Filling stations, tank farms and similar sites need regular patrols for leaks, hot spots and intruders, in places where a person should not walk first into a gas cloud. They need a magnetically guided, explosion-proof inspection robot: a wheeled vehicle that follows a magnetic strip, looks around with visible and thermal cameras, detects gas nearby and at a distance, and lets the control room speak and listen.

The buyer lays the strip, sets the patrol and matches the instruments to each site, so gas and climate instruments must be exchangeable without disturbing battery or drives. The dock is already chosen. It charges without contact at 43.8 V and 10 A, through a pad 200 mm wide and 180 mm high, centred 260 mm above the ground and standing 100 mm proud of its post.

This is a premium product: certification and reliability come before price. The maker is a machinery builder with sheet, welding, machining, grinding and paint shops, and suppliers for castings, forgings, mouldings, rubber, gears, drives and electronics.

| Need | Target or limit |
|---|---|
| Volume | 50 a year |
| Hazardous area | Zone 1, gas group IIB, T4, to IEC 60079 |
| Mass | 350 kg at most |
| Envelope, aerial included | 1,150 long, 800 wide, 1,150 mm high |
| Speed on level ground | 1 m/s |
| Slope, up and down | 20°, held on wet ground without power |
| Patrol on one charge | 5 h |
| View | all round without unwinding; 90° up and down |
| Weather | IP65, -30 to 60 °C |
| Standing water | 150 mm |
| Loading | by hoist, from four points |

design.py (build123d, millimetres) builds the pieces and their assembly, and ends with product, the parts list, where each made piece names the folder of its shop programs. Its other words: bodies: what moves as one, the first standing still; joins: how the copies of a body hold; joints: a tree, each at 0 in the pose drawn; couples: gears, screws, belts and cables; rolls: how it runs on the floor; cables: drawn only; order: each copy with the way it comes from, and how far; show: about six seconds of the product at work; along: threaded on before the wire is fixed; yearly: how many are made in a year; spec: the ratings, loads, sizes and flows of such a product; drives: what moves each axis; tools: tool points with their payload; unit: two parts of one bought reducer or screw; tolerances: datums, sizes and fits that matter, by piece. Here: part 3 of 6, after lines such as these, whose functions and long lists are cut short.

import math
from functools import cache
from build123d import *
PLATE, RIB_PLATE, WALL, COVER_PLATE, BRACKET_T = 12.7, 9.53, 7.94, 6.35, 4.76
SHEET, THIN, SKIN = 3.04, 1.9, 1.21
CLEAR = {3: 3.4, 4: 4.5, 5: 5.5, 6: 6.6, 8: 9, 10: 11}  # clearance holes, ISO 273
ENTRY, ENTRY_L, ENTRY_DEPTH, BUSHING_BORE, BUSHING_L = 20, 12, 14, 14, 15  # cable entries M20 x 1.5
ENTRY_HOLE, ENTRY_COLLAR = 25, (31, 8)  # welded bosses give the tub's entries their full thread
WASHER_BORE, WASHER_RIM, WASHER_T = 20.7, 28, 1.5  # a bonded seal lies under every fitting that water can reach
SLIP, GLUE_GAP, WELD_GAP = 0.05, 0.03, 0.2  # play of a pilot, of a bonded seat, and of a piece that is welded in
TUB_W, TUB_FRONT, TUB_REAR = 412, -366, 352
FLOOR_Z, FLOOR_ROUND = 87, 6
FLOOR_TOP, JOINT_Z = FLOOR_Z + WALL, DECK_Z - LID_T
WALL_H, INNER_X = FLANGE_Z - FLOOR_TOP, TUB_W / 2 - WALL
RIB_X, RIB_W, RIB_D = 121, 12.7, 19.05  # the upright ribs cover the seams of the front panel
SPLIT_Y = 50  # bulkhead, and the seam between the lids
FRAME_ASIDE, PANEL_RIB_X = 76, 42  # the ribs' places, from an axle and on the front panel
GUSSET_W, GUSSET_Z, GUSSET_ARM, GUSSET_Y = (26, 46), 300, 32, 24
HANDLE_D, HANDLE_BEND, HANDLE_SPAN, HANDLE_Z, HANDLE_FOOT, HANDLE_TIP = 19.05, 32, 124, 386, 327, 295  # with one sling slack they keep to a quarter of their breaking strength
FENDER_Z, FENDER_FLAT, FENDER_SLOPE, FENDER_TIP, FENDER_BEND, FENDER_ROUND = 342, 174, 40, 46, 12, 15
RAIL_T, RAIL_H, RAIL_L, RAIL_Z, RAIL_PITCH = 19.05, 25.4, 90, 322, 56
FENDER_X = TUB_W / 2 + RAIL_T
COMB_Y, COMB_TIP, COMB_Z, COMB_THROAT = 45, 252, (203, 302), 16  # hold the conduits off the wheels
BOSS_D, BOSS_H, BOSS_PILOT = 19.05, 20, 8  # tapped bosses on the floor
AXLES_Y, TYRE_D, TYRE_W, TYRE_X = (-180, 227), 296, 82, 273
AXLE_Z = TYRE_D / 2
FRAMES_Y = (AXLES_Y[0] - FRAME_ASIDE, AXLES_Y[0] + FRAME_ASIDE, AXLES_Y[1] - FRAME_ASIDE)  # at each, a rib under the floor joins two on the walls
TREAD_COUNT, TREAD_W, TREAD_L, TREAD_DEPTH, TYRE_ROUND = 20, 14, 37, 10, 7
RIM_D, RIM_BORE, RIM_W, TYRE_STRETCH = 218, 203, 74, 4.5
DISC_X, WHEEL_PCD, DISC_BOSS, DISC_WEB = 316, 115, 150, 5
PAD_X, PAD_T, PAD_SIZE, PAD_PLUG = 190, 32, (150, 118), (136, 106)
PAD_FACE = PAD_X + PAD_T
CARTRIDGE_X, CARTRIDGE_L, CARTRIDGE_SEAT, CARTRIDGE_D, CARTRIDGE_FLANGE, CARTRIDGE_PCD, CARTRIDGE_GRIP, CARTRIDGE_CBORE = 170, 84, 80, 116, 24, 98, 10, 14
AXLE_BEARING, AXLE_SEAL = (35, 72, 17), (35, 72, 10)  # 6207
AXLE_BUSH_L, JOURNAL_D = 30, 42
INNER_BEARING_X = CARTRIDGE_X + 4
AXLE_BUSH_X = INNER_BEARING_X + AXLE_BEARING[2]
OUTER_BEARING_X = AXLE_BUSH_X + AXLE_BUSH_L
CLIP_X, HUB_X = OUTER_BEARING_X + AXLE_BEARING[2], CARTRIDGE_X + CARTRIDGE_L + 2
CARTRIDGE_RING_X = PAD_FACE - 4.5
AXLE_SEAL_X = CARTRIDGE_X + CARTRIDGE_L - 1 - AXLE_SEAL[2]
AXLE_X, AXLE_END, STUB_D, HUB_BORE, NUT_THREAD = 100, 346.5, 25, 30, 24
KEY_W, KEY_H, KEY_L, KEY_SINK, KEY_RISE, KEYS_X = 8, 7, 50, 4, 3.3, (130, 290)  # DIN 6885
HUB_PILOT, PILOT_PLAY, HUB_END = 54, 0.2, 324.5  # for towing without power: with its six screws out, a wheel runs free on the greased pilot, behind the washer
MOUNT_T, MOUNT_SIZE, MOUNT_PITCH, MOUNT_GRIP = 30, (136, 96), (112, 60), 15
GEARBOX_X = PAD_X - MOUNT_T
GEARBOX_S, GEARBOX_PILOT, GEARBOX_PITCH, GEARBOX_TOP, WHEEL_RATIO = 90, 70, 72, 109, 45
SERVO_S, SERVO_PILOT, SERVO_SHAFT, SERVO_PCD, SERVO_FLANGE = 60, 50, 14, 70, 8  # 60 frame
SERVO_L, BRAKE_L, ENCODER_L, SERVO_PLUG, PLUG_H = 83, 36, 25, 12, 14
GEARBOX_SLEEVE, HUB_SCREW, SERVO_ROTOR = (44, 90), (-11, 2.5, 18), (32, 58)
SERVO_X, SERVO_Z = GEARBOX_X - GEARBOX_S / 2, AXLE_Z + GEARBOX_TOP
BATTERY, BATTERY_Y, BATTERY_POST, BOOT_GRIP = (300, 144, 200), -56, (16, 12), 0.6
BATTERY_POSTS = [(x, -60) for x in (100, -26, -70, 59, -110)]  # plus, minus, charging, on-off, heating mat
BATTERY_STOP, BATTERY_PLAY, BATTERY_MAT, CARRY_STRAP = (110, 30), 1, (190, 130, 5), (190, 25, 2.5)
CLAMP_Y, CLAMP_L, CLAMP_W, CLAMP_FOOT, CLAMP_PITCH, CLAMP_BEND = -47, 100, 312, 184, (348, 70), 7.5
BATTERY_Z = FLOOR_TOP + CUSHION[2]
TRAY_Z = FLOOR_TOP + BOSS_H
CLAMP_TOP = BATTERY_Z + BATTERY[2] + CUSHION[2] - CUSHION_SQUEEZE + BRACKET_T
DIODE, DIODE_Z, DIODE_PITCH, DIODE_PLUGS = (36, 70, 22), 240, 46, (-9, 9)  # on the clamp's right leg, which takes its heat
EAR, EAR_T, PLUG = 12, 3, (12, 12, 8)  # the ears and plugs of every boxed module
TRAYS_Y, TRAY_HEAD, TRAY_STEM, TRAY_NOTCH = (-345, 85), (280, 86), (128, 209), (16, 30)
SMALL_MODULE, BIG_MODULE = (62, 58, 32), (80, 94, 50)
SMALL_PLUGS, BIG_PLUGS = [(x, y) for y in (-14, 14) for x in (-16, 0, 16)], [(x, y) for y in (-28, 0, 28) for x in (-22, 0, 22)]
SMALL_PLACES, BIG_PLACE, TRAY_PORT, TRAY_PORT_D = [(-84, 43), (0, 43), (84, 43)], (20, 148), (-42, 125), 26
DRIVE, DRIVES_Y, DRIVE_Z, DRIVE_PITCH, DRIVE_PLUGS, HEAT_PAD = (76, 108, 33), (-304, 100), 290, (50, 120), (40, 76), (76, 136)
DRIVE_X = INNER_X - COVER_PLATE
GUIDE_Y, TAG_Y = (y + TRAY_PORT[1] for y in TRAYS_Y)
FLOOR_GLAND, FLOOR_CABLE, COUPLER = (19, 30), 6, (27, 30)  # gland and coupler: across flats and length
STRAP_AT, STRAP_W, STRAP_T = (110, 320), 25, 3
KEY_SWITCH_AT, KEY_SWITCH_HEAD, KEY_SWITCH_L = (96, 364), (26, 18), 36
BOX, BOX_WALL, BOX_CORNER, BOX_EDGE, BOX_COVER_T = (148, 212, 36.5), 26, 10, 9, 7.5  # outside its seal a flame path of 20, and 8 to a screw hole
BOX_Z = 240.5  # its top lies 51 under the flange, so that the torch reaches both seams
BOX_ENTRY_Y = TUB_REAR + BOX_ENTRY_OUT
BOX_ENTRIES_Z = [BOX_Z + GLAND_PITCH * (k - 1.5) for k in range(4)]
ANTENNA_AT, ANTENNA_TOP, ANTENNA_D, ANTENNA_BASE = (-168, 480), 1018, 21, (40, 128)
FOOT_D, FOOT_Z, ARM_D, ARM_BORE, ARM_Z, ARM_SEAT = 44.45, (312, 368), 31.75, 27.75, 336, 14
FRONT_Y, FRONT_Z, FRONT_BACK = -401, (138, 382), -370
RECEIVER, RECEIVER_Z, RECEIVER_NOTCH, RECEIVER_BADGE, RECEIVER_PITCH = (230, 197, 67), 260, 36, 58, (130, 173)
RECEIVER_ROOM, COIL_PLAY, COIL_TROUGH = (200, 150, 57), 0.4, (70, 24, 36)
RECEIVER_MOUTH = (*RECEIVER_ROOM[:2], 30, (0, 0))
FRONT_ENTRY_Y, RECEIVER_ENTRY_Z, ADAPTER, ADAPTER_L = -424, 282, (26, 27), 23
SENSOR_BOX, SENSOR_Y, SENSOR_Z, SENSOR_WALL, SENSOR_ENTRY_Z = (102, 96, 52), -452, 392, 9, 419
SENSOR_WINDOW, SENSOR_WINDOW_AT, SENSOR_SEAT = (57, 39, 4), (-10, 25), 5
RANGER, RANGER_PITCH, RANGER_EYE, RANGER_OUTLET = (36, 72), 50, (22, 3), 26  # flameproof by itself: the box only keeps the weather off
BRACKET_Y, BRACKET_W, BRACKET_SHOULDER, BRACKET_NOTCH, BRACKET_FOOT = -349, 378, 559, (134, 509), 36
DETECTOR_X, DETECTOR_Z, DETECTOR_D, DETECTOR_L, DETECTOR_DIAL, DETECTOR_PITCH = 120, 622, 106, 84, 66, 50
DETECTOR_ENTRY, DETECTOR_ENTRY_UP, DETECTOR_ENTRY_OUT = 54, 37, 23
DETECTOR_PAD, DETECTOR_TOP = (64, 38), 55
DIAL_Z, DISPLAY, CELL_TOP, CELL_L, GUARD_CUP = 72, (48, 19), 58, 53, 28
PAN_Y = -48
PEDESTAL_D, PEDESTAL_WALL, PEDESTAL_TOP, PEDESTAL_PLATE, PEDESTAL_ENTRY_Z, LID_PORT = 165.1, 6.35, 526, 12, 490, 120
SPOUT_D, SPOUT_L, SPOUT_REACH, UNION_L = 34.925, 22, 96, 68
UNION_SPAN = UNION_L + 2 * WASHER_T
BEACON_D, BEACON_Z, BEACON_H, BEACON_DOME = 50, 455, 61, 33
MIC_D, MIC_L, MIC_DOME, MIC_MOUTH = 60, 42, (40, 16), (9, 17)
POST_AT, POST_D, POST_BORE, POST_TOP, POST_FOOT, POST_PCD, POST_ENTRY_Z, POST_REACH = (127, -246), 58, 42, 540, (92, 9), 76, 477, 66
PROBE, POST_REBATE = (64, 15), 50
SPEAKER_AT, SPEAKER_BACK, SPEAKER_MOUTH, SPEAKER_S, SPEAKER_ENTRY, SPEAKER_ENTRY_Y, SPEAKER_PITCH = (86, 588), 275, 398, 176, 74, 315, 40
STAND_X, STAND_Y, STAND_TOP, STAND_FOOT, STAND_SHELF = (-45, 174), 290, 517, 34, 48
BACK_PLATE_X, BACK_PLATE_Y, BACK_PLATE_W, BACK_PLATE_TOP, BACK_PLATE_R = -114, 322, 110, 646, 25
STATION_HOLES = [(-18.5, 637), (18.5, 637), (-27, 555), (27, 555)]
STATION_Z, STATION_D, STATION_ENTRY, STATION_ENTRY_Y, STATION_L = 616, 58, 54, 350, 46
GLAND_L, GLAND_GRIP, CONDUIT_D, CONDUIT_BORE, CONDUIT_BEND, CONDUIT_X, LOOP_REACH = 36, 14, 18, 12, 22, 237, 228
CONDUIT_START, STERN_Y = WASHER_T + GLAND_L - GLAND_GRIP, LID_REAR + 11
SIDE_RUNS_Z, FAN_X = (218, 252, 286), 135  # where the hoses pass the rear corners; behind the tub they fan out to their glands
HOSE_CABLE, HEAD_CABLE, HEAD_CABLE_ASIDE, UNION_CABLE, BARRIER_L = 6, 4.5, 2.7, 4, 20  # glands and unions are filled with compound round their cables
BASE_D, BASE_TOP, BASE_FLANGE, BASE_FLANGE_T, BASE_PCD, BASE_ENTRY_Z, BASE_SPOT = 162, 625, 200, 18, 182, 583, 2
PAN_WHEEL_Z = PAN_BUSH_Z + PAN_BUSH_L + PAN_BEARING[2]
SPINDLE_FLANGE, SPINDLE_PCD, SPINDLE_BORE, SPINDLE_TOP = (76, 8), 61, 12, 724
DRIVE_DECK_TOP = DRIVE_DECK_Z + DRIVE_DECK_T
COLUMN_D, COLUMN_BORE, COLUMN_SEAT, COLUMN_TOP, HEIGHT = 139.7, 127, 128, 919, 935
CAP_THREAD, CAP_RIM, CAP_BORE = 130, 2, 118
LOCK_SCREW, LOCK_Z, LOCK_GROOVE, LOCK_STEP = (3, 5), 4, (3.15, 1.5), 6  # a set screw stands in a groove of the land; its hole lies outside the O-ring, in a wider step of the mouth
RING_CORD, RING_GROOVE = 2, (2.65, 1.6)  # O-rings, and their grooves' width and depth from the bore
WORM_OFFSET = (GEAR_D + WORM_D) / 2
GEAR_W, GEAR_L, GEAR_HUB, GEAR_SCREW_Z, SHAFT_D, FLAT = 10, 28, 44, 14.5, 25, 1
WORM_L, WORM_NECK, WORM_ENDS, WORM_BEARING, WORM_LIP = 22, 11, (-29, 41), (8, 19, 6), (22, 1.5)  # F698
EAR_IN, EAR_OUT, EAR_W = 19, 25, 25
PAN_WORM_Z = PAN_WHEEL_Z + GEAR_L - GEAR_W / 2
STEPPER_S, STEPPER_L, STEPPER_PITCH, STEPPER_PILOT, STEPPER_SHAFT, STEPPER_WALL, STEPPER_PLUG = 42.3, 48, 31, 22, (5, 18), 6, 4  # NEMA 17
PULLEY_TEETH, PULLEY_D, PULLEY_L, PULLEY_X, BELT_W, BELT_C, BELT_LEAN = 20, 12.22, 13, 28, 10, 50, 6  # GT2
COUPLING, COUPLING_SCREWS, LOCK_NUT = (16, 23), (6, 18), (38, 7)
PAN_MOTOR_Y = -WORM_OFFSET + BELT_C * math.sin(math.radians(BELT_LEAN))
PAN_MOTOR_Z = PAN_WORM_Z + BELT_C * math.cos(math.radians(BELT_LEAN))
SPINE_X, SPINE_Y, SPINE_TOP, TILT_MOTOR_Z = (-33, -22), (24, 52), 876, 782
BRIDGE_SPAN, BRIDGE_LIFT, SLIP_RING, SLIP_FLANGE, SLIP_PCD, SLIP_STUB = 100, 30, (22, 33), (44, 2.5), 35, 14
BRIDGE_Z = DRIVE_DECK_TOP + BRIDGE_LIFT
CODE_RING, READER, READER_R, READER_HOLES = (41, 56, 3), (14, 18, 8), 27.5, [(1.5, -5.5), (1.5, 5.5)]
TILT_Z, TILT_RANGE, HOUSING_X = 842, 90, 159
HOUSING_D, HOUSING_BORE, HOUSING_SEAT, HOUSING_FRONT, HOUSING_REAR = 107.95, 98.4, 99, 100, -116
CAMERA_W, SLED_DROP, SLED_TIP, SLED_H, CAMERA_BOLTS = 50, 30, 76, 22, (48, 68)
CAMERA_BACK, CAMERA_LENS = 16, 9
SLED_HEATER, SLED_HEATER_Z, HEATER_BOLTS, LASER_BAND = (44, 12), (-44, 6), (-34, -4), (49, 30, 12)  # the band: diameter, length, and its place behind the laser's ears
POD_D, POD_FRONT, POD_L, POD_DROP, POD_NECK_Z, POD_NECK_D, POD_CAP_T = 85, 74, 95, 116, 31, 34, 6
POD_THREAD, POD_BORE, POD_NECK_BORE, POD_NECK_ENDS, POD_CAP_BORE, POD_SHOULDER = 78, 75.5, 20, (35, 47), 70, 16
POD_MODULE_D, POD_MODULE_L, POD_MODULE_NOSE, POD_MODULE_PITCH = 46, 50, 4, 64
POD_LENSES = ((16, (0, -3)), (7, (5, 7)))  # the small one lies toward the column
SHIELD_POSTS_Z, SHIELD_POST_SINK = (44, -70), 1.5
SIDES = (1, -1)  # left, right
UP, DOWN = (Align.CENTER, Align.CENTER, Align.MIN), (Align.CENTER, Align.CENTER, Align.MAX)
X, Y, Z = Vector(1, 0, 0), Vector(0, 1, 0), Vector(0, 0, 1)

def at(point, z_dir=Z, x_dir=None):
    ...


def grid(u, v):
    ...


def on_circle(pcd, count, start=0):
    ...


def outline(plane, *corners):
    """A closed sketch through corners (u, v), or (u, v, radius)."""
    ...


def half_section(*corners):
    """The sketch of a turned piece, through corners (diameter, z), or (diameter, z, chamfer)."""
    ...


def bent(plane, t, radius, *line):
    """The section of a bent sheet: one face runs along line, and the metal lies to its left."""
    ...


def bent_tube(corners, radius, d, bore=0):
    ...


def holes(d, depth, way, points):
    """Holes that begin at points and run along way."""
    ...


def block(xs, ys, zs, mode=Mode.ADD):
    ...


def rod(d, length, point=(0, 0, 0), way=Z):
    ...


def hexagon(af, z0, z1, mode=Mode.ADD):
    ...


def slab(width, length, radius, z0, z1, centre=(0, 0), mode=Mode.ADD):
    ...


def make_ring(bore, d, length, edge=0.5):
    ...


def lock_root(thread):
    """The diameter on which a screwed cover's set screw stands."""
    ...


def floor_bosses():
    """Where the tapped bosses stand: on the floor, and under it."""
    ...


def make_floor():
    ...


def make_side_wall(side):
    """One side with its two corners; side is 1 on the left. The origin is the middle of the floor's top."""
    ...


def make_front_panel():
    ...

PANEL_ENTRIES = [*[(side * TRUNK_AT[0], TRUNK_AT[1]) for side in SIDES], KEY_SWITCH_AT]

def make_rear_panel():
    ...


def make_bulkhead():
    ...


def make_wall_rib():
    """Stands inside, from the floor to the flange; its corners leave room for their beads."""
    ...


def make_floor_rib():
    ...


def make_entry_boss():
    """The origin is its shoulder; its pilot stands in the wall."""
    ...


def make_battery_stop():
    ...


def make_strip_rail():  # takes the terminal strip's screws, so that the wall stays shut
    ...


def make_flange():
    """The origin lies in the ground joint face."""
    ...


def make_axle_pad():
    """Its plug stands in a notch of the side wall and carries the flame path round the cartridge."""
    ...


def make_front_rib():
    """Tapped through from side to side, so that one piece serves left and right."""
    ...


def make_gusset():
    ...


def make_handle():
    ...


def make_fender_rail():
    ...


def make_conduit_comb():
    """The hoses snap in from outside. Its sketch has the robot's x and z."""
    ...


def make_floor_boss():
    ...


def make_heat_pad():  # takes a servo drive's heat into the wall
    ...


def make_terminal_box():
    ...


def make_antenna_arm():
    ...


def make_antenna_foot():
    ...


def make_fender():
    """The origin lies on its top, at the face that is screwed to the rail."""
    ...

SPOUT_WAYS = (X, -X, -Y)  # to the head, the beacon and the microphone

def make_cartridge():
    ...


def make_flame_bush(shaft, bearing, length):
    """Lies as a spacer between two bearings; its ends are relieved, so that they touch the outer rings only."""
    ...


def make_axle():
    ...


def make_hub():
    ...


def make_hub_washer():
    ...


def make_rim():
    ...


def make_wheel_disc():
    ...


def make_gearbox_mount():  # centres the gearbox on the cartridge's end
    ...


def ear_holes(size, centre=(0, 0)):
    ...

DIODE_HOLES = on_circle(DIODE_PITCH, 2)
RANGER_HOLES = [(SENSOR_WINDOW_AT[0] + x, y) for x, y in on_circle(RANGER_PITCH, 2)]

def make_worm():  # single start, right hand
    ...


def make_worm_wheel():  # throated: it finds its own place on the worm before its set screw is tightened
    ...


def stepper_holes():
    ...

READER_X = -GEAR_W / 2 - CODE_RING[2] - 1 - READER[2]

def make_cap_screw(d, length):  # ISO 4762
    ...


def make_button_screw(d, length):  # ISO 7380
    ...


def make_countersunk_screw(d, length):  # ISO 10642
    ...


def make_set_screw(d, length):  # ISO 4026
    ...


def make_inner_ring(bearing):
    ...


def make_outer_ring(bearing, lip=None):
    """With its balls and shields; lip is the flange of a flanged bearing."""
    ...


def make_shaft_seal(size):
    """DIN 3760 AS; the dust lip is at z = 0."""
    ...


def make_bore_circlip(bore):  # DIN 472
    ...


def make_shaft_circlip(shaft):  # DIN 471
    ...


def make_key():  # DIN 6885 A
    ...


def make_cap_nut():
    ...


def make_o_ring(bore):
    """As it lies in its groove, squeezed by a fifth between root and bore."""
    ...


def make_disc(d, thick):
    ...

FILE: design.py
# ---- Cable entries: the origin is the face that seats on the bonded seal, and the M20 x 1.5 thread points to -z


def barrier(start, cable, places=((0, 0),)):
    """The compound that fills a bore round its cables."""
    rod(CONDUIT_BORE, BARRIER_L, (0, 0, start))
    holes(cable, BARRIER_L, Z, [(*p, start) for p in places])


def collar(z=0):
    """The round face that covers the bonded seal."""
    rod(WASHER_RIM, 2, (0, 0, z))

def make_gland(*cables):
    """Holds a flexible conduit, and shuts it against flame and water."""
    with BuildPart() as gland:
        hexagon(24, 0, 8)
        collar()
        hexagon(27, GLAND_L - 18, GLAND_L - 4)
        revolve(half_section((0, -ENTRY_L), (ENTRY, -ENTRY_L, 1), (ENTRY, 0), (19, 0), (19, GLAND_L - 18), (26, GLAND_L - 18), (26, GLAND_L, 2), (0, GLAND_L)), Axis.Z)
        holes(CONDUIT_BORE, GLAND_L + ENTRY_L, Z, [(0, 0, -ENTRY_L)])
        holes(CONDUIT_D, GLAND_GRIP, -Z, [(0, 0, GLAND_L)])
        barrier(-2, *cables)
    return gland.part


def make_floor_gland():  # a floor sensor's own lead is passed up through it, and it is then filled
    with BuildPart() as gland:
        hexagon(24, 0, 8)
        hexagon(FLOOR_GLAND[0], 8, FLOOR_GLAND[1])
        collar()
        rod(ENTRY, ENTRY_L, way=-Z)
        holes(CONDUIT_BORE, FLOOR_GLAND[1] + ENTRY_L, Z, [(0, 0, -ENTRY_L)])
        barrier(FLOOR_GLAND[1] - BARRIER_L, FLOOR_CABLE)
    return gland.part


def make_stopping_plug():
    with BuildPart() as plug:
        hexagon(27, 0, 9)
        revolve(half_section((0, 0), (32, 0), (32, 9, 2.4), (0, 9)), Axis.Z, mode=Mode.INTERSECT)
        rod(ENTRY, ENTRY_L, way=-Z)
    return plug.part


def make_bushing():  # takes cores through a flameproof wall
    with BuildPart() as bushing:
        hexagon(24, 0, 8)
        rod(ENTRY, BUSHING_L, way=-Z)
        holes(BUSHING_BORE, 8 + BUSHING_L, Z, [(0, 0, -BUSHING_L)])
    return bushing.part


def make_coupler():  # passes only the radio's signal, and shuts the wall against flame
    af, length = COUPLER
    with BuildPart() as coupler:
        hexagon(af, 0, 10)
        revolve(half_section((0, -BUSHING_L), (ENTRY, -BUSHING_L, 1), (ENTRY, 0), (af - 2, 0), (af - 2, length - 8, 1), (8, length - 8), (8, length), (0, length)), Axis.Z)
    return coupler.part


def make_key_switch():
    d, high = KEY_SWITCH_HEAD
    with BuildPart() as switch:
        revolve(half_section((0, -KEY_SWITCH_L), (ENTRY - 3, -KEY_SWITCH_L, 1), (ENTRY - 3, -ENTRY_L), (ENTRY, -ENTRY_L), (ENTRY, 0), (d, 0), (d, high, 2), (0, high)), Axis.Z)
        hexagon(27, 0, 8)
        block((-1.2, 1.2), (-5, 5), (high - 6, high), Mode.SUBTRACT)
    return switch.part


def make_adapter():
    with BuildPart() as adapter:
        hexagon(ADAPTER[1], ADAPTER_L - 14, ADAPTER_L)
        rod(ADAPTER[0], ADAPTER_L)
        rod(ENTRY, ENTRY_L, way=-Z)
        holes(CONDUIT_BORE, ADAPTER_L + ENTRY_L, Z, [(0, 0, -ENTRY_L)])
        holes(ENTRY, ENTRY_DEPTH, -Z, [(0, 0, ADAPTER_L)])
    return adapter.part


def make_union():
    with BuildPart() as union:
        rod(ENTRY, UNION_L + 2 * ENTRY_L, (0, 0, -ENTRY_L))
        for af, start, length in ((24, 0, 8), (27, (UNION_L - 20) / 2, 20), (24, UNION_L - 8, 8)):
            hexagon(af, start, start + length)
        for z in (0, UNION_L - 2):
            collar(z)
        holes(CONDUIT_BORE, UNION_L + 2 * ENTRY_L, Z, [(0, 0, -ENTRY_L)])
        barrier((UNION_L - BARRIER_L) / 2, UNION_CABLE)
    return union.part


def to_box(side, run, entry):
    """The end of a conduit's way: along a side wall, round the rear corner and into the terminal box; run and entry count from below."""
    z = BOX_ENTRIES_Z[entry]
    fan = [(side * FAN_X, BOX_ENTRY_Y, z)] * (z != SIDE_RUNS_Z[run])
    return (side * CONDUIT_X, BOX_ENTRY_Y, SIDE_RUNS_Z[run]), *fan, (side * (BOX[0] / 2 + CONDUIT_START), BOX_ENTRY_Y, z)


def detector_conduit(side, low, radius, run, entry):
    y, z, x = BRACKET_Y - DETECTOR_ENTRY_OUT, DETECTOR_Z + DETECTOR_ENTRY_UP, side * CONDUIT_X
    return [(side * (DETECTOR_X + DETECTOR_ENTRY + CONDUIT_START), y, z), (x, y, z), (x, y, low, radius), *to_box(side, run, entry)]


def front_conduit(start, z, low, radius, run):
    return [(-start - CONDUIT_START, FRONT_ENTRY_Y, z), (-CONDUIT_X, FRONT_ENTRY_Y, z), (-CONDUIT_X, FRONT_ENTRY_Y, low, radius), *to_box(-1, run, run)]


def over_the_stern(side, entry, *corners):
    return [*corners, *[(x, BOX_ENTRY_Y, BOX_ENTRIES_Z[entry]) for x in (corners[-1][0], side * (BOX[0] / 2 + CONDUIT_START))]]


CONDUITS = {
    "Right detector": detector_conduit(-1, 287, 60, 2, 2),
    "Obstacle": front_conduit(SENSOR_BOX[0] / 2, SENSOR_ENTRY_Z, 239, 110, 1),
    "Receiver": front_conduit(RECEIVER[0] / 2 + WASHER_T + ADAPTER_L, RECEIVER_ENTRY_Z, SIDE_RUNS_Z[0], CONDUIT_BEND, 0),
    "Stop": over_the_stern(-1, 3, (BACK_PLATE_X - STATION_ENTRY - CONDUIT_START, STATION_ENTRY_Y, STATION_Z), (-222, STATION_ENTRY_Y, STATION_Z), (-256, STERN_Y, STATION_Z), (-170, STERN_Y, 440), (-134, STERN_Y, 392)),
    "Left detector": detector_conduit(1, 239, 45, 1, 1),
    "Probe": [(POST_AT[0] + POST_REACH + CONDUIT_START, POST_AT[1], POST_ENTRY_Z), (272, POST_AT[1], POST_ENTRY_Z, 34), (268, -256, 430, 34), (CONDUIT_X, -324, 349, 40), (CONDUIT_X, -324, SIDE_RUNS_Z[2]), *to_box(1, 2, 2)],
    "Speaker": over_the_stern(1, 3, (SPEAKER_AT[0] + SPEAKER_ENTRY + CONDUIT_START, SPEAKER_ENTRY_Y, SPEAKER_AT[1]), (CONDUIT_X, SPEAKER_ENTRY_Y, SPEAKER_AT[1]), (CONDUIT_X, STERN_Y, 450), (CONDUIT_X, STERN_Y, 392)),
    "Head": [(BASE_D / 2 - BASE_SPOT + CONDUIT_START, PAN_Y, BASE_ENTRY_Z), (LOOP_REACH, PAN_Y, BASE_ENTRY_Z, 45), (LOOP_REACH, PAN_Y, PEDESTAL_ENTRY_Z, 45), (SPOUT_REACH + CONDUIT_START, PAN_Y, PEDESTAL_ENTRY_Z)],
}


def make_conduit(name):
    return bent_tube(CONDUITS[name], CONDUIT_BEND, CONDUIT_D, CONDUIT_BORE)


# ---- Bought units of the wheel drives


def make_tyre():
    """Its bore is drawn before it is stretched over the rim and bonded to it."""
    bead = (RIM_D - TYRE_STRETCH) / 2
    with BuildPart() as tyre:
        revolve(outline(Plane.XZ, (bead, 0, 3), (TYRE_D / 2, 0, TYRE_ROUND), (TYRE_D / 2, TYRE_W, TYRE_ROUND), (bead, TYRE_W, 3)), Axis.Z)
        with BuildSketch(Plane.YZ.offset(TYRE_D / 2 - TREAD_DEPTH), mode=Mode.PRIVATE) as notch:
            SlotOverall(2 * TREAD_L, TREAD_W, rotation=90)
        cut = extrude(notch.sketch, TREAD_DEPTH, mode=Mode.PRIVATE)
        for z, start in ((0, 0), (TYRE_W, 180 / TREAD_COUNT)):
            with Locations((0, 0, z)), PolarLocations(0, TREAD_COUNT, start):
                add(cut, mode=Mode.SUBTRACT)
    return tyre.part


def make_gearbox():
    """The origin is the middle of its output face; the motor stands on +y."""
    half = GEARBOX_S / 2
    top = (0, GEARBOX_TOP, -half)
    with BuildPart() as case:
        Box(GEARBOX_S, GEARBOX_S, GEARBOX_S, align=DOWN)
        chamfer(case.edges().filter_by(Axis.Z), 3)
        rod(GEARBOX_PILOT - SLIP, 3)
        rod(82, GEARBOX_TOP - 12, (0, 0, -half), Y)
        block((-35, 35), (GEARBOX_TOP - 12, GEARBOX_TOP), (-half - 35, -half + 35))
        holes(GEARBOX_SLEEVE[0] + 0.2, GEARBOX_S + 3, -Z, [(0, 0, 3)])
        holes(66, 26, -Z, [(0, 0, 16 - half)])
        for d, depth in ((SERVO_PILOT, 4), (32.2, 38), (20.2, GEARBOX_TOP)):
            holes(d, depth, -Y, [top])
        holes(6, 12, -Z, grid(GEARBOX_PITCH, GEARBOX_PITCH))
        holes(5, 10, -Y, gearbox_motor_holes())
        holes(9, GEARBOX_S, -Z, [(side * HUB_SCREW[0], GEARBOX_TOP - HUB_SCREW[2]) for side in SIDES])  # reach the clamping screw
    return case.part


def gearbox_motor_holes():
    return [(u, GEARBOX_TOP, v - GEARBOX_S / 2) for u, v in on_circle(SERVO_PCD, 4, 45)]


def make_gearbox_output():  # a hollow shaft, in which the keyed axle is free to slide
    (d, length), wheel = GEARBOX_SLEEVE, 10.3 - GEARBOX_S / 2
    with BuildPart() as sleeve:
        revolve(half_section((STUB_D, 2, 0.5), (d, 2), (d, wheel + 5), (65, wheel + 5), (65, wheel), (d, wheel), (d, 2 - length), (STUB_D, 2 - length)), Axis.Z)
        block((-KEY_W / 2, KEY_W / 2), (0, STUB_D / 2 + KEY_RISE), (2 - length, 2), Mode.SUBTRACT)
    return sleeve.part


def make_gearbox_input():  # in the motor's axes
    end = GEARBOX_TOP - GEARBOX_SLEEVE[0] / 2 - 0.3
    with BuildPart() as shaft:
        revolve(half_section((SERVO_SHAFT, 5), (32, 5), (32, 37), (20, 37), (20, end), (0, end), (0, 32), (SERVO_SHAFT, 32)), Axis.Z)
        block((0, 9.3), (-2.5, 2.5), (5, 32), Mode.SUBTRACT)
        block((-16, 0), (-0.75, 0.75), (5, 25), Mode.SUBTRACT)  # the slit of its clamping hub
        holes(7.4, 16, Y, [HUB_SCREW])
        holes(CLEAR[4], HUB_SCREW[1], -Y, [HUB_SCREW])
        holes(4, 16, -Y, [HUB_SCREW])
    return shaft.part


def servo_length(start, length):
    """A length of the motor's body behind its flange, with a plug on +x."""
    with BuildSketch(Plane.XY.offset(-start)) as section:
        Rectangle(SERVO_S, SERVO_S)
        with Locations(*on_circle(SERVO_PCD + 6, 4, 45)):
            Circle(8, mode=Mode.SUBTRACT)
    extrude(section.sketch, -length)
    rod(16, PLUG_H, (SERVO_S / 2, 0, SERVO_PLUG - start - length), X)


def make_servo_stator():
    with BuildPart() as stator:
        slab(SERVO_S, SERVO_S, 3, -SERVO_FLANGE, 0)
        rod(SERVO_PILOT - SLIP, 3)
        servo_length(SERVO_FLANGE, SERVO_L - SERVO_FLANGE)
        holes(CLEAR[5], SERVO_FLANGE, -Z, on_circle(SERVO_PCD, 4, 45))
        holes(SERVO_SHAFT + 0.1, SERVO_L + 3, -Z, [(0, 0, 3)])
        holes(SERVO_ROTOR[0] + 1, SERVO_ROTOR[1] + 2, -Z, [(0, 0, -11)])
    return stator.part


def make_servo_rotor():
    with BuildPart() as rotor:
        rod(SERVO_SHAFT, 30 + SERVO_L + BRAKE_L + 10, (0, 0, 30), -Z)
        rod(*SERVO_ROTOR, (0, 0, -12), -Z)
        block((0, 9), (-2.5, 2.5), (7, 28))
    return rotor.part


def make_servo_brake():
    with BuildPart() as brake:
        servo_length(SERVO_L, BRAKE_L)
        holes(SERVO_SHAFT + 0.4, BRAKE_L, -Z, [(0, 0, -SERVO_L)])
    return brake.part


def make_servo_encoder():
    with BuildPart() as encoder:
        servo_length(SERVO_L + BRAKE_L, ENCODER_L)
        holes(SERVO_SHAFT + 0.4, 11, -Z, [(0, 0, -SERVO_L - BRAKE_L)])
    return encoder.part


# ---- Bought units inside the tub


def plugs_on(z, points):
    for x, y in points:
        slab(*PLUG[:2], 2, z, z + PLUG[2], (x, y))


def make_module(size, plugs=(), fins=0):
    """A boxed module with two ears, plugs on its top and ribs on its sides."""
    width, length, high = size
    with BuildPart() as module:
        slab(width, length, 3, 0, high)
        slab(16, length + 2 * EAR, 3, 0, EAR_T)
        holes(CLEAR[4], EAR_T, Z, ear_holes(size))
        for k in range(fins):
            for side in SIDES:
                block((side * width / 2, side * (width / 2 - 5)), (-length, length), (6 + 6 * k, 9 + 6 * k), Mode.SUBTRACT)
        plugs_on(high, plugs)
    return module.part


def make_servo_drive():
    width, length, high = DRIVE
    with BuildPart() as drive:
        slab(width, length + 2 * EAR, 3, 0, EAR_T)
        slab(width, length, 3, 0, high)
        holes(CLEAR[4], EAR_T, Z, grid(*DRIVE_PITCH))
        plugs_on(high, grid(*DRIVE_PLUGS) + [(0, 0)])
    return drive.part


def make_charge_diode():
    """Its ears are at its sides, and its plugs at its upper end."""
    width, length, high = DIODE
    with BuildPart() as diode:
        slab(width, length, 3, 0, high)
        slab(DIODE_PITCH + 10, length, 3, 0, EAR_T)
        holes(CLEAR[4], EAR_T, Z, DIODE_HOLES)
        for x in DIODE_PLUGS:
            block((x - PLUG[0] / 2, x + PLUG[0] / 2), (0, length / 2 + PLUG[2]), ((high - PLUG[1]) / 2, (high + PLUG[1]) / 2))
    return diode.part


def make_battery():
    """Its carry strap lies flat on top, fixed at both ends."""
    (length, width, high), top = CARRY_STRAP, BATTERY[2]
    with BuildPart() as battery:
        slab(*BATTERY[:2], 6, 0, top)
        slab(length, width, 3, top, top + high)
        block((20 - length / 2, length / 2 - 20), (-width, width), (top, top + 1), Mode.SUBTRACT)
        for x, y in BATTERY_POSTS:
            rod(*BATTERY_POST, (x, y, top))
    return battery.part


def make_heating_mat():
    with BuildPart() as mat:
        slab(*BATTERY_MAT[:2], 5, -BATTERY_MAT[2], 0)
    return mat.part


def make_post_boot():
    d, high = BATTERY_POST
    with BuildPart() as boot:
        revolve(half_section((d - BOOT_GRIP, 0), (d + 4, 0), (d + 4, high + 3, 2), (d / 2, high + 3), (d / 2, high), (d - BOOT_GRIP, high)), Axis.Z)
    return boot.part


def make_floor_sensor(size, pitch):
    """Hangs under the floor; the origin is its top."""
    with BuildPart() as sensor:
        slab(*size[:2], 4, -size[2], 0)
        holes(CLEAR[6], size[2], -Z, on_circle(pitch, 2))
    return sensor.part


def make_earth_strap():
    """Its tail trails on the ground. The origin is its top, at the screw."""
    ground = BOSS_H - FLOOR_Z
    with BuildPart() as strap:
        extrude(bent(Plane.YZ, STRAP_T, 8, (-12, -STRAP_T), (20, -STRAP_T), (45, ground), (65, ground)), STRAP_W / 2, both=True)
        holes(CLEAR[6], STRAP_T, -Z, [(0, 0)])
    return strap.part


# ---- Instruments


LEAD_ROOT_X = COIL_TROUGH[0] - RECEIVER_ROOM[0] / 2


def make_coil():
    """Its lead starts at the end of a trough in its back. It hangs out of the trough while the coil goes in, and is then drawn through the entry."""
    length, width, deep = COIL_TROUGH
    with BuildPart() as coil:
        slab(RECEIVER_ROOM[0] - COIL_PLAY, RECEIVER_ROOM[1] - COIL_PLAY, RECEIVER_MOUTH[2], 0, RECEIVER_ROOM[2])
        slab(2 * length, width, 4, 0, deep, (LEAD_ROOT_X - length, RECEIVER_ENTRY_Z - RECEIVER_Z), Mode.SUBTRACT)
    return coil.part


def make_ranger():
    """A stainless barrel on a foot, with a potted lead on -x. It stands in the sensor box's axes, behind the pane."""
    (d, length), (x, z) = RANGER, SENSOR_WINDOW_AT
    with BuildPart() as ranger:
        rod(d, length, (x, -length / 2, z), Y)
        slab(RANGER_PITCH + EAR, 16, 3, 0, EAR_T, (x, 0))
        slab(16, 40, 3, 0, z, (x, 0))
        rod(14, RANGER_OUTLET, (x, FRONT_ENTRY_Y - SENSOR_Y, SENSOR_ENTRY_Z - SENSOR_Z), -X)
        holes(*RANGER_EYE, Y, [(x, -length / 2, z)])
        holes(CLEAR[4], EAR_T, Z, RANGER_HOLES)
    return ranger.part


def make_sensor_window():
    with BuildPart() as pane:
        slab(SENSOR_WINDOW[0] - 0.4, SENSOR_WINDOW[1] - 0.4, 3.5, -SENSOR_WINDOW[2], 0)
    return pane.part


def entry_bosses(d, reach, y, z):
    """A cross tube with an entry at each end."""
    rod(d, 2 * reach, (-reach, y, z), X)
    for side in SIDES:
        holes(ENTRY, ENTRY_DEPTH, X * -side, [(side * reach, y, z)])


def entry_threads(reach, y, z):
    return [thread(ENTRY, (side * reach, y, z), (side * (reach - ENTRY_DEPTH), y, z)) for side in SIDES]


def make_detector():
    """The origin of case, dial and display is the middle of the case's back; z points ahead."""
    body, bezel, sight = DETECTOR_D - 6, DETECTOR_L - 26, DETECTOR_DIAL + 2
    with BuildPart() as case:
        with BuildSketch(Plane.XZ):
            add(outline(Plane.XY, (0, 0), (body / 2, 0, 2), (body / 2, bezel), (DETECTOR_D / 2, bezel, 2), (DETECTOR_D / 2, DETECTOR_L, 7), (sight / 2 + 7, DETECTOR_L, 4), (sight / 2, DIAL_Z + 6), (sight / 2, DIAL_Z), (0, DIAL_Z)))
        revolve(axis=Axis.Z)
        entry_bosses(32, DETECTOR_ENTRY, DETECTOR_ENTRY_UP, DETECTOR_ENTRY_OUT)
        with BuildSketch(Plane.XZ.offset(-DETECTOR_TOP)):  # the flat for its rating plate
            with Locations((0, DETECTOR_ENTRY_OUT + 2)):
                RectangleRounded(*DETECTOR_PAD, 3)
        extrude(amount=DETECTOR_TOP - DETECTOR_ENTRY_UP)
        rod(38, CELL_TOP, (0, 0, DETECTOR_ENTRY_OUT), -Y)
        holes(6, 11, Z, on_circle(DETECTOR_PITCH, 2))
    return case.part


def make_detector_dial():
    with BuildPart() as dial:
        rod(DETECTOR_DIAL, 2, (0, 0, DIAL_Z))
        slab(*DISPLAY, 1, DIAL_Z + 1, DIAL_Z + 2, (0, 1), Mode.SUBTRACT)
        holes(3.5, 1, -Z, [(10 * k, -19, DIAL_Z + 2) for k in (-1, 0, 1)])  # its magnetic keys
    return dial.part


def make_detector_display():
    with BuildPart() as display:
        slab(*DISPLAY, 1, DIAL_Z + 1, DIAL_Z + 2.5, (0, 1))
    return display.part


def make_detector_cell():
    """The origin is its top; it points to +z."""
    with BuildPart() as cell:
        hexagon(36, 0, 14)
        revolve(half_section((0, 14), (35, 14), (35, 31, 1), (32, 31), (32, 33), (35, 33, 1), (35, CELL_L), (0, CELL_L)), Axis.Z)
    return cell.part


def make_detector_guard():
    with BuildPart() as guard:
        revolve(half_section((0, 0), (42, 0, 1.5), (42, GUARD_CUP, 1.5), (34, GUARD_CUP), (34, 6), (0, 6)), Axis.Z)
    return guard.part


def make_beacon():
    """Its entry faces +x."""
    entry = (BEACON_D / 2, 0, PEDESTAL_ENTRY_Z - BEACON_Z)
    with BuildPart() as beacon:
        revolve(half_section((0, 0), (BEACON_D, 0, 1.5), (BEACON_D, BEACON_H, 1), (0, BEACON_H)), Axis.Z)
        rod(WASHER_RIM + 1, BEACON_D / 2, entry, -X)
        holes(ENTRY, ENTRY_DEPTH, -X, [entry])
    return beacon.part


def make_dome(d, high, wall=0):
    with BuildPart() as dome:
        with BuildSketch(Plane.XZ):
            Ellipse(d / 2, high)
            if wall:
                Ellipse(d / 2 - wall, high - wall, mode=Mode.SUBTRACT)
            Rectangle(d, high, align=(Align.MIN, Align.MIN), mode=Mode.INTERSECT)
        revolve(axis=Axis.Z)
    return dome.part


def make_microphone():
    with BuildPart() as microphone:
        revolve(half_section((0, ENTRY_DEPTH), (ENTRY, ENTRY_DEPTH), (ENTRY, 0), (MIC_D, 0, 2), (MIC_D, MIC_L, 2), (0, MIC_L)), Axis.Z)
        with Locations((0, 0, MIC_L)):
            add(make_dome(*MIC_DOME))
        rod(MIC_MOUTH[1], MIC_DOME[1] + 1, (0, 0, MIC_L))
        holes(MIC_MOUTH[0], 6, -Z, [(0, 0, MIC_L + MIC_DOME[1] + 1)])
    return microphone.part


def make_probe():
    with BuildPart() as probe:
        revolve(half_section((0, -ENTRY_L), (ENTRY, -ENTRY_L, 1), (ENTRY, 0), (PROBE[0], 0, 1), (*PROBE, 2), (0, PROBE[1])), Axis.Z)
    return probe.part


def make_speaker():
    """A re-entrant horn; the origin is the middle of its back, and z points to its mouth."""
    length, entry, foot = SPEAKER_MOUTH - SPEAKER_BACK, SPEAKER_ENTRY_Y - SPEAKER_BACK, STAND_TOP - SPEAKER_AT[1]
    with BuildPart() as horn:
        revolve(outline(Plane.XZ, (0, 0), (44, 0, 8), (47, 26, 4), (65, 60, 40), (83, length - 14), (0, length - 14)), Axis.Z)
        slab(SPEAKER_S, SPEAKER_S, 16, length - 14, length)
        block((-SPEAKER_PITCH / 2 - 10, SPEAKER_PITCH / 2 + 10), (foot, 0), (entry - 12, entry + 12))
        block((-10, 10), (0, 66), (entry - 8, entry + 20))
        entry_bosses(30, SPEAKER_ENTRY, 0, entry)
        revolve(half_section((56, 62), (116, 62), (158, length), (0, length), (0, length - 6), (36, length - 14)), Axis.Z, mode=Mode.SUBTRACT)
        holes(6, 11, Y, speaker_holes())
    return horn.part


def speaker_holes():
    return [(s * SPEAKER_PITCH / 2, STAND_TOP - SPEAKER_AT[1], SPEAKER_ENTRY_Y - SPEAKER_BACK) for s in SIDES]


def station_holes():
    return [(x, z - STATION_Z) for x, z in STATION_HOLES]


def make_stop_station():
    """The origin is its back, on the button's axis."""
    with BuildPart() as station:
        rod(STATION_D, STATION_L)
        extrude(outline(Plane.XY, (-26, 28, 6), (-35, -68, 6), (35, -68, 6), (26, 28, 6)), 8)
        entry_bosses(30, STATION_ENTRY, 0, STATION_ENTRY_Y - BACK_PLATE_Y - BRACKET_T)
        holes(5, 7, Z, station_holes())
    return station.part


def make_stop_button():
    high = SPEAKER_MOUTH - BACK_PLATE_Y - BRACKET_T - STATION_L
    with BuildPart() as button:
        revolve(outline(Plane.XZ, (0, 0), (14, 0), (14, high - 12), (20, high - 12, 1), (20, high, 7), (0, high)), Axis.Z)
    return button.part


def make_antenna_base():
    with BuildPart() as base:
        revolve(half_section((0, -ENTRY_L), (ENTRY, -ENTRY_L, 1), (ENTRY, 0), (ANTENNA_BASE[0], 0, 1), (*ANTENNA_BASE, 2), (0, ANTENNA_BASE[1])), Axis.Z)
    return base.part


def make_antenna():
    high = ANTENNA_TOP - FOOT_Z[1] - WASHER_T - ANTENNA_BASE[1]
    with BuildPart() as whip:
        revolve(half_section((0, 0), (ANTENNA_D, 0), (ANTENNA_D, high - 12), (ANTENNA_D + 6, high - 12, 1.5), (ANTENNA_D + 6, high, 2), (0, high)), Axis.Z)
    return whip.part


# ---- Bought units of the head


def make_stepper():
    """The origin is its face; the plug is on -y."""
    with BuildPart() as case:
        Box(STEPPER_S, STEPPER_S, STEPPER_L, align=DOWN)
        chamfer(case.edges().filter_by(Axis.Z), 4.5)
        rod(STEPPER_PILOT, 2)
        block((-8, 8), (-STEPPER_S / 2 - STEPPER_PLUG, 0), (-STEPPER_L, 9 - STEPPER_L))
        holes(STEPPER_SHAFT[0] + 0.1, STEPPER_L - 2, -Z, [(0, 0, 2)])
        holes(26, 30, -Z, [(0, 0, -9)])
        holes(3, 4.5, -Z, stepper_holes())
    return case.part


def make_stepper_rotor():
    d, length = STEPPER_SHAFT
    with BuildPart() as rotor:
        rod(d, length + STEPPER_L - 5, (0, 0, length), -Z)
        rod(25.6, 28, (0, 0, -10), -Z)
        block((d / 2 - 0.5, d), (-d, d), (3, length), Mode.SUBTRACT)
    return rotor.part


def d_bore(d, z0, z1):
    """A bore with a flat on +x."""
    with BuildSketch(Plane.XY.offset(z0)) as shape:
        Circle(d / 2)
        with Locations((d - 0.5, 0)):
            Rectangle(d, d, mode=Mode.SUBTRACT)
    extrude(shape.sketch, z1 - z0, mode=Mode.SUBTRACT)


def make_pulley(bore):
    with BuildPart() as pulley:
        with BuildSketch():
            Circle(PULLEY_D / 2)
            with PolarLocations(PULLEY_D / 2, PULLEY_TEETH):
                SlotOverall(1.5, 1.2, mode=Mode.SUBTRACT)
        extrude(amount=PULLEY_L)
        for z in (0, PULLEY_L - 1):
            rod(16, 1, (0, 0, z))
        d_bore(bore + GLUE_GAP, 0, PULLEY_L)
    return pulley.part


def make_belt():
    """Drawn to the land between its teeth."""
    with BuildPart() as belt:
        with BuildSketch():
            with Locations((BELT_C / 2, 0)):
                SlotCenterToCenter(BELT_C, PULLEY_D + 1.26)
                SlotCenterToCenter(BELT_C, PULLEY_D, mode=Mode.SUBTRACT)
        extrude(amount=BELT_W / 2, both=True)
    return belt.part


def make_coupling():
    d, length = COUPLING
    with BuildPart() as coupling:
        revolve(half_section((0, 0), (d, 0, 0.5), (d, length, 0.5), (0, length)), Axis.Z)
        d_bore(WORM_BEARING[0], 0, WORM_ENDS[1] - PULLEY_X - 1)
        d_bore(STEPPER_SHAFT[0], 0, length)
        holes(3, d, X, [(0, 0, z) for z in COUPLING_SCREWS])
    return coupling.part


def make_slip_ring():
    """The origin is the face of its flange."""
    with BuildPart() as capsule:
        rod(*SLIP_FLANGE)
        rod(*SLIP_RING)
        holes(SPINDLE_BORE, SLIP_RING[1] - 4, Z, [(0, 0)])
        holes(CLEAR[3], SLIP_FLANGE[1], Z, on_circle(SLIP_PCD, 3, 30))
    return capsule.part


def make_slip_ring_rotor():
    return make_disc(SPINDLE_BORE - 0.1, SLIP_STUB + SLIP_RING[1] - 5)


def make_code_ring():
    return make_ring(*CODE_RING, 0.3)


def make_reader():
    """The origin is its back; it reads toward +z."""
    with BuildPart() as reader:
        slab(*READER[:2], 1, 0, READER[2])
        holes(3, 6, Z, READER_HOLES)
    return reader.part


def make_camera(high, lens):
    """In the housing's axes."""
    with BuildPart() as camera:
        slab(CAMERA_W, high, 4, CAMERA_BACK, SLED_TIP, (0, high / 2 - SLED_DROP))
        rod(lens, CAMERA_LENS, (0, 0, SLED_TIP))
        holes(lens - 8, 1.5, -Z, [(0, 0, SLED_TIP + CAMERA_LENS)])
        holes(4, 6, Y, [(0, -SLED_DROP, z) for z in CAMERA_BOLTS])
    return camera.part


def make_sled_heater():
    """In the housing's axes. It warms sled and camera, and the air that keeps the window clear."""
    width, high = SLED_HEATER
    with BuildPart() as heater:
        slab(width, high, 1, *SLED_HEATER_Z, (0, high / 2 - SLED_DROP))
        for x in (-17, -9, 9, 17):
            block((x - 2, x + 2), (high / 2 - SLED_DROP, 0), SLED_HEATER_Z, Mode.SUBTRACT)
        holes(4, 6, Y, [(0, -SLED_DROP, z) for z in HEATER_BOLTS])
    return heater.part


def make_pod_module():
    """The origin is the face of its ears."""
    nose = POD_MODULE_D - 4
    with BuildPart() as module:
        revolve(half_section((0, -POD_MODULE_L), (POD_MODULE_D, -POD_MODULE_L, 1), (POD_MODULE_D, 0), (nose, 0), (nose, POD_MODULE_NOSE), (0, POD_MODULE_NOSE)), Axis.Z)
        slab(POD_MODULE_PITCH + 10, 14, 5, -EAR_T, 0)
        holes(CLEAR[4], EAR_T, -Z, on_circle(POD_MODULE_PITCH, 2))
    return module.part


def make_pod_lens(side):
    """The main lens, and the small one beside it; side is 1 on the left."""
    with BuildPart() as lens:
        for d, (x, y) in POD_LENSES:
            rod(d, 1.5, (-side * x, y))
    return lens.part


# ---- Places

FLIP = Rot(180, 0, 0)
CORNERS = [(side, y) for y in AXLES_Y for side in SIDES]


def on(frames, points=((0, 0),), z=0):
    """Places at points in each of frames, lifted by z."""
    return [frame * Pos(*point) * Pos(0, 0, z) for frame in frames for point in points]


def under(frames, points=((0, 0),), z=0):
    return [place * FLIP for place in on(frames, points, z)]


def outward(x, y, z):
    """Left and right, with z pointing outward and y up."""
    return [at((side * x, y, z), X * side, Y * side) for side in SIDES]


def upright(x, y, z):
    """Left and right, with x pointing outward."""
    return [at((side * x, y, z), Z, X * side) for side in SIDES]


def axles(station):
    return [place for y in AXLES_Y for place in outward(station, y, AXLE_Z)]


def over_axles(x, z):
    return [place for y in AXLES_Y for place in upright(x, y, z)]


SERVOS = [at((side * SERVO_X, y, SERVO_Z), -Z, -Y) for side, y in CORNERS]
DRIVES = [place * Rot(0, 180, 0) for y in DRIVES_Y for place in outward(DRIVE_X, y, DRIVE_Z)]
TRAYS = [Pos(0, y, TRAY_Z + BRACKET_T) for y in TRAYS_Y]
CLAMP = Pos(0, CLAMP_Y, CLAMP_TOP)
DIODE_AT = at((-CLAMP_W / 2 - BRACKET_T, CLAMP_Y, DIODE_Z), -X, -Y)
TERMINALS = at((0, TUB_REAR, BOX_Z), Y, -X)
STRIP_AT = TERMINALS * Pos(0, 0, COVER_PLATE)
PACK = Pos(0, BATTERY_Y, BATTERY_Z)
CONNECTOR = Pos(0, PAN_Y, PEDESTAL_TOP - PEDESTAL_PLATE) * FLIP
RECEIVER_AT = at((0, FRONT_Y, RECEIVER_Z), -Y, X)
SENSOR = Pos(0, SENSOR_Y, SENSOR_Z)
DETECTORS = [at((side * DETECTOR_X, BRACKET_Y, DETECTOR_Z), -Y, X) for side in SIDES]
CELLS = [at((side * DETECTOR_X, BRACKET_Y - DETECTOR_ENTRY_OUT, DETECTOR_Z - CELL_TOP), -Z) for side in SIDES]
SPOUTS = [at(Vector(0, PAN_Y, PEDESTAL_ENTRY_Z) + way * SPOUT_REACH, way) for way in SPOUT_WAYS]
POST_SPOUT = at((POST_AT[0] + POST_REACH, POST_AT[1], POST_ENTRY_Z), X)
BEACON = Pos(-SPOUT_REACH - UNION_SPAN - BEACON_D / 2, PAN_Y, BEACON_Z)
SPEAKER = at((SPEAKER_AT[0], SPEAKER_BACK, SPEAKER_AT[1]), Y, -X)
STATION = at((BACK_PLATE_X, BACK_PLATE_Y + BRACKET_T, STATION_Z), Y, -X)

SPARE_ENTRIES = [*outward(DETECTOR_ENTRY - DETECTOR_X, BRACKET_Y - DETECTOR_ENTRY_OUT, DETECTOR_Z + DETECTOR_ENTRY_UP)[::-1],
                 at((SPEAKER_AT[0] - SPEAKER_ENTRY, SPEAKER_ENTRY_Y, SPEAKER_AT[1]), -X), at((BACK_PLATE_X + STATION_ENTRY, STATION_ENTRY_Y, STATION_Z), X)]
ENTRY_BOSSES = [*[Pos(TRAY_PORT[0], y, FLOOR_TOP) for y in (GUIDE_Y, TAG_Y)], *[at((x, TUB_REAR - WALL, z), -Y) for x, z in (*PANEL_ENTRIES[:2], (ANTENNA_AT[0], ARM_Z))],
                at((KEY_SWITCH_AT[0], TUB_REAR, KEY_SWITCH_AT[1]), Y)]
ENTRY_FACES = on(ENTRY_BOSSES, z=ENTRY_COLLAR[1])
RIB_FEET = [*[((side * INNER_X, y), X * -side) for side in SIDES for y in FRAMES_Y], *[((side * PANEL_RIB_X, TUB_FRONT + WALL), Y) for side in SIDES], ((0, TUB_REAR - WALL), -Y)]
WALL_RIBS = on([at((*foot, FLOOR_TOP), way.cross(Z), way) for foot, way in RIB_FEET], z=-RIB_PLATE / 2)
COMBS = [at((0, y - math.copysign(COMB_Y, y) + side * COVER_PLATE / 2, 0), Y * -side, X * side) for side, y in CORNERS]
FLOOR_SENSORS = [Pos(0, y, FLOOR_Z - BOSS_H) for y in (GUIDE_Y, TAG_Y)]

PAN = Pos(0, PAN_Y, 0)
DECK = Pos(0, PAN_Y, DRIVE_DECK_TOP)
PAN_WHEEL = at((0, PAN_Y, PAN_WHEEL_Z + GEAR_L), -Z)
PAN_WORM = at((0, PAN_Y - WORM_OFFSET, PAN_WORM_Z), X, Y)
PAN_MOTOR = at((EAR_IN, PAN_Y + PAN_MOTOR_Y, PAN_MOTOR_Z), X, -Y)
BRIDGE = Pos(0, PAN_Y, BRIDGE_Z + SHEET)
TILT = at((0, PAN_Y, TILT_Z), X, Y)
TILT_WHEEL = at((-GEAR_W / 2, PAN_Y, TILT_Z), X, Z)
TILT_WORM = at((0, PAN_Y + WORM_OFFSET, TILT_Z), -Z, -Y)
TILT_MOTOR = at((0, PAN_Y + WORM_OFFSET, TILT_MOTOR_Z), Z, Y)
TILT_COUPLING = TILT_WORM * Pos(0, 0, PULLEY_X + 1)
WORM_SEATS = [end for worm in (PAN_WORM, TILT_WORM) for end in (worm, worm * FLIP)]
READERS = [at((READER_R, PAN_Y, BRIDGE_Z), -Z), at((READER_X, PAN_Y, TILT_Z - READER_R), X, -Z)]
SHELF = Pos(0, PAN_Y, SPINE_TOP + SHEET)
HOUSINGS = [at((side * HOUSING_X, PAN_Y, TILT_Z), -Y, X) for side in SIDES]
PODS = on(HOUSINGS, [(0, -POD_DROP, POD_FRONT)])
SHIELD_POSTS = [housing * at((0, HOUSING_D / 2 - SHIELD_POST_SINK, z), Y) for housing in HOUSINGS for z in SHIELD_POSTS_Z]
FRONTS = on(HOUSINGS, z=HOUSING_FRONT)
POD_MODULES = on(PODS, z=-POD_SHOULDER)
CAP_LOCKS = [at((0, PAN_Y + lock_root(CAP_THREAD) / 2, COLUMN_TOP - LOCK_Z), Y), *[pod * at((0, -lock_root(POD_THREAD) / 2, LOCK_Z - POD_L), -Y) for pod in PODS]]


def necks(x):
    return outward(x, PAN_Y, TILT_Z)


def conduit_seats(name):
    """The seats of the glands at both ends of a conduit."""
    corners = [Vector(*corner[:3]) for corner in CONDUITS[name]]
    ways = [(corners[near] - corners[end]).normalized() for end, near in ((0, 1), (-1, -2))]
    return [at(corners[end] - way * CONDUIT_START, way) for end, way in zip((0, -1), ways)]


SEATS = {  # the faces on which the bonded seals lie, by the fitting that presses them
    "Floor gland": ENTRY_FACES[:2],
    "Key switch": ENTRY_FACES[5:],
    "Antenna base": [Pos(*ANTENNA_AT, FOOT_Z[1])],
    "Entry adapter": [at((-RECEIVER[0] / 2, FRONT_ENTRY_Y, RECEIVER_ENTRY_Z), -X)],
    "Union": SPOUTS[1:],
    "Beacon": on(SPOUTS[1:2], z=WASHER_T + UNION_L),
    "Microphone": on(SPOUTS[2:], z=WASHER_T + UNION_L),
    "Climate probe": [Pos(*POST_AT, POST_TOP)],
    "Stopping plug": SPARE_ENTRIES,
    "Gland": [seat for name in list(CONDUITS)[:-1] for seat in conduit_seats(name)],
    "Head gland": conduit_seats("Head"),
}
SEALED = {name: on(seats, z=WASHER_T) for name, seats in SEATS.items()}


def behind(port):
    """How far a window's inner face lies behind the front."""
    return -port[1] - port[3]


if __name__ == "__main__":
    screw, button, sunk, grub = (cache(make) for make in (make_cap_screw, make_button_screw, make_countersunk_screw, make_set_screw))
    above, below = floor_bosses()
    (pad, rib, gusset, handle, rail, boss, heat_pad, fender) = (make_axle_pad(), make_front_rib(), make_gusset(), make_handle(), make_fender_rail(), make_floor_boss(), make_heat_pad(), make_fender())
    (cartridge, axle, hub, rim, disc, tyre, nut, mount) = (make_cartridge(), make_axle(), make_hub(), make_rim(), make_wheel_disc(), make_tyre(), make_cap_nut(), make_gearbox_mount())
    (gearbox, output, shaft, stator, rotor, brake, encoder) = (make_gearbox(), make_gearbox_output(), make_gearbox_input(), make_servo_stator(), make_servo_rotor(), make_servo_brake(), make_servo_encoder())
    (gland, washer, worm, worm_wheel, drive, small) = (make_gland(HOSE_CABLE), make_ring(WASHER_BORE, WASHER_RIM, WASHER_T, 0.2), make_worm(), make_worm_wheel(), make_servo_drive(), make_module(SMALL_MODULE, SMALL_PLUGS, 4))
    assembly = Compound(children=[
        Pos(0, 0, FLOOR_Z) * make_floor(),  # Floor-1
        Pos(0, 0, FLOOR_TOP) * make_side_wall(1),  # Left wall-1
        Pos(0, 0, FLOOR_TOP) * make_side_wall(-1),  # Right wall-1
        at((0, TUB_FRONT + WALL, FLOOR_TOP), -Y) * make_front_panel(),  # Front panel-1
        at((0, TUB_REAR, FLOOR_TOP), -Y) * make_rear_panel(),  # Rear panel-1
        at((0, SPLIT_Y + WALL / 2, FLOOR_TOP), -Y) * make_bulkhead(),  # Bulkhead-1
        Pos(0, 0, JOINT_Z) * make_flange(),  # Tub flange-1
        *[place * make_wall_rib() for place in WALL_RIBS],  # Wall rib
        *[at((0, y + RIB_PLATE / 2, FLOOR_Z), -Y) * make_floor_rib() for y in FRAMES_Y],  # Floor rib
        *[place * make_entry_boss() for place in ENTRY_BOSSES],  # Entry boss
        *[at((0, BATTERY_Y + side * (BATTERY[1] / 2 + BATTERY_PLAY), FLOOR_TOP), Y * side, X * -side) * make_battery_stop() for side in SIDES],  # Battery stop
        TERMINALS * make_strip_rail(),  # Strip rail-1
        *[place * pad for place in axles(PAD_X)],  # Axle pad
        *[Pos(side * RIB_X, TUB_FRONT - RIB_D / 2, FLOOR_Z) * rib for side in SIDES],  # Front rib
        *[at((side * TUB_W / 2, GUSSET_Y + side * WALL / 2, GUSSET_Z), Y * -side, X * side) * gusset for side in SIDES],  # Gusset
        *[place * handle for place in over_axles((TUB_W + HANDLE_D) / 2, HANDLE_FOOT)],  # Handle
        *[place * rail for y in AXLES_Y for place in outward(TUB_W / 2, y, RAIL_Z)],  # Fender rail
        *[place * make_conduit_comb() for place in COMBS],  # Conduit comb
        *[place * boss for place in on([Pos()], above, FLOOR_TOP) + under([Pos()], below, FLOOR_Z)],  # Floor boss
        *[place * heat_pad for place in on(DRIVES, z=-COVER_PLATE)],  # Heat pad
        TERMINALS * make_terminal_box(),  # Terminal box-1
        at((ANTENNA_AT[0], TUB_REAR, ARM_Z), Y) * make_antenna_arm(),  # Antenna arm-1
        Pos(*ANTENNA_AT, FOOT_Z[0]) * make_antenna_foot(),  # Antenna foot-1
        *[place * fender for place in over_axles(FENDER_X, FENDER_Z)],  # Fender
        *[place * screw(6, 12) for y in AXLES_Y for place in on(outward(FENDER_X + SHEET, y, RAIL_Z), on_circle(RAIL_PITCH, 2))],  # Fender screw, thread lock

        *[place * cartridge for place in axles(CARTRIDGE_X)],  # Axle cartridge
        *[place * make_o_ring(CARTRIDGE_SEAT) for place in axles(CARTRIDGE_RING_X + RING_GROOVE[0] / 2)],  # Cartridge O-ring
        *[place * screw(8, 25) for place in on(axles(PAD_FACE + CARTRIDGE_GRIP), on_circle(CARTRIDGE_PCD, 6))],  # Cartridge screw
        *[place * make_flame_bush(JOURNAL_D, AXLE_BEARING, AXLE_BUSH_L) for place in axles(AXLE_BUSH_X)],  # Axle flame bush
        *[place * make_outer_ring(AXLE_BEARING) for place in axles(INNER_BEARING_X) + axles(OUTER_BEARING_X)],  # Axle bearing outer ring
        *[place * make_inner_ring(AXLE_BEARING) for place in axles(INNER_BEARING_X) + axles(OUTER_BEARING_X)],  # Axle bearing inner ring
        *[place * make_bore_circlip(AXLE_BEARING[1]) for place in axles(CLIP_X)],  # Cartridge circlip
        *[place * make_shaft_circlip(AXLE_BEARING[0]) for place in under(axles(INNER_BEARING_X))],  # Axle circlip
        *[place * make_shaft_seal(AXLE_SEAL) for place in under(axles(AXLE_SEAL_X + AXLE_SEAL[2]))],  # Axle seal
        *[place * axle for place in axles(AXLE_X)],  # Axle
        *[place * make_key() for x, d in zip(KEYS_X, (STUB_D, HUB_BORE)) for place in on(axles(x), [(0, d / 2 - KEY_SINK)])],  # Axle key
        *[place * hub for place in axles(HUB_X)],  # Wheel hub
        *[place * make_hub_washer() for place in axles(HUB_END)],  # Hub washer
        *[place * nut for place in axles(HUB_END + SHEET)],  # Cap nut, thread lock
        *[place * rim for place in axles(TYRE_X + (TYRE_W - RIM_W) / 2)],  # Rim
        *[place * disc for place in axles(DISC_X)],  # Wheel disc
        *[place * tyre for place in axles(TYRE_X)],  # Tyre
        *[place * screw(10, 20) for place in on(axles(DISC_X + WALL), on_circle(WHEEL_PCD, 6))],  # Wheel screw, thread lock
        *[place * mount for place in axles(GEARBOX_X)],  # Gearbox mount
        *[place * screw(8, 45) for place in under(axles(GEARBOX_X), grid(*MOUNT_PITCH))],  # Mount screw
        *[place * gearbox for place in axles(GEARBOX_X)],  # Gearbox
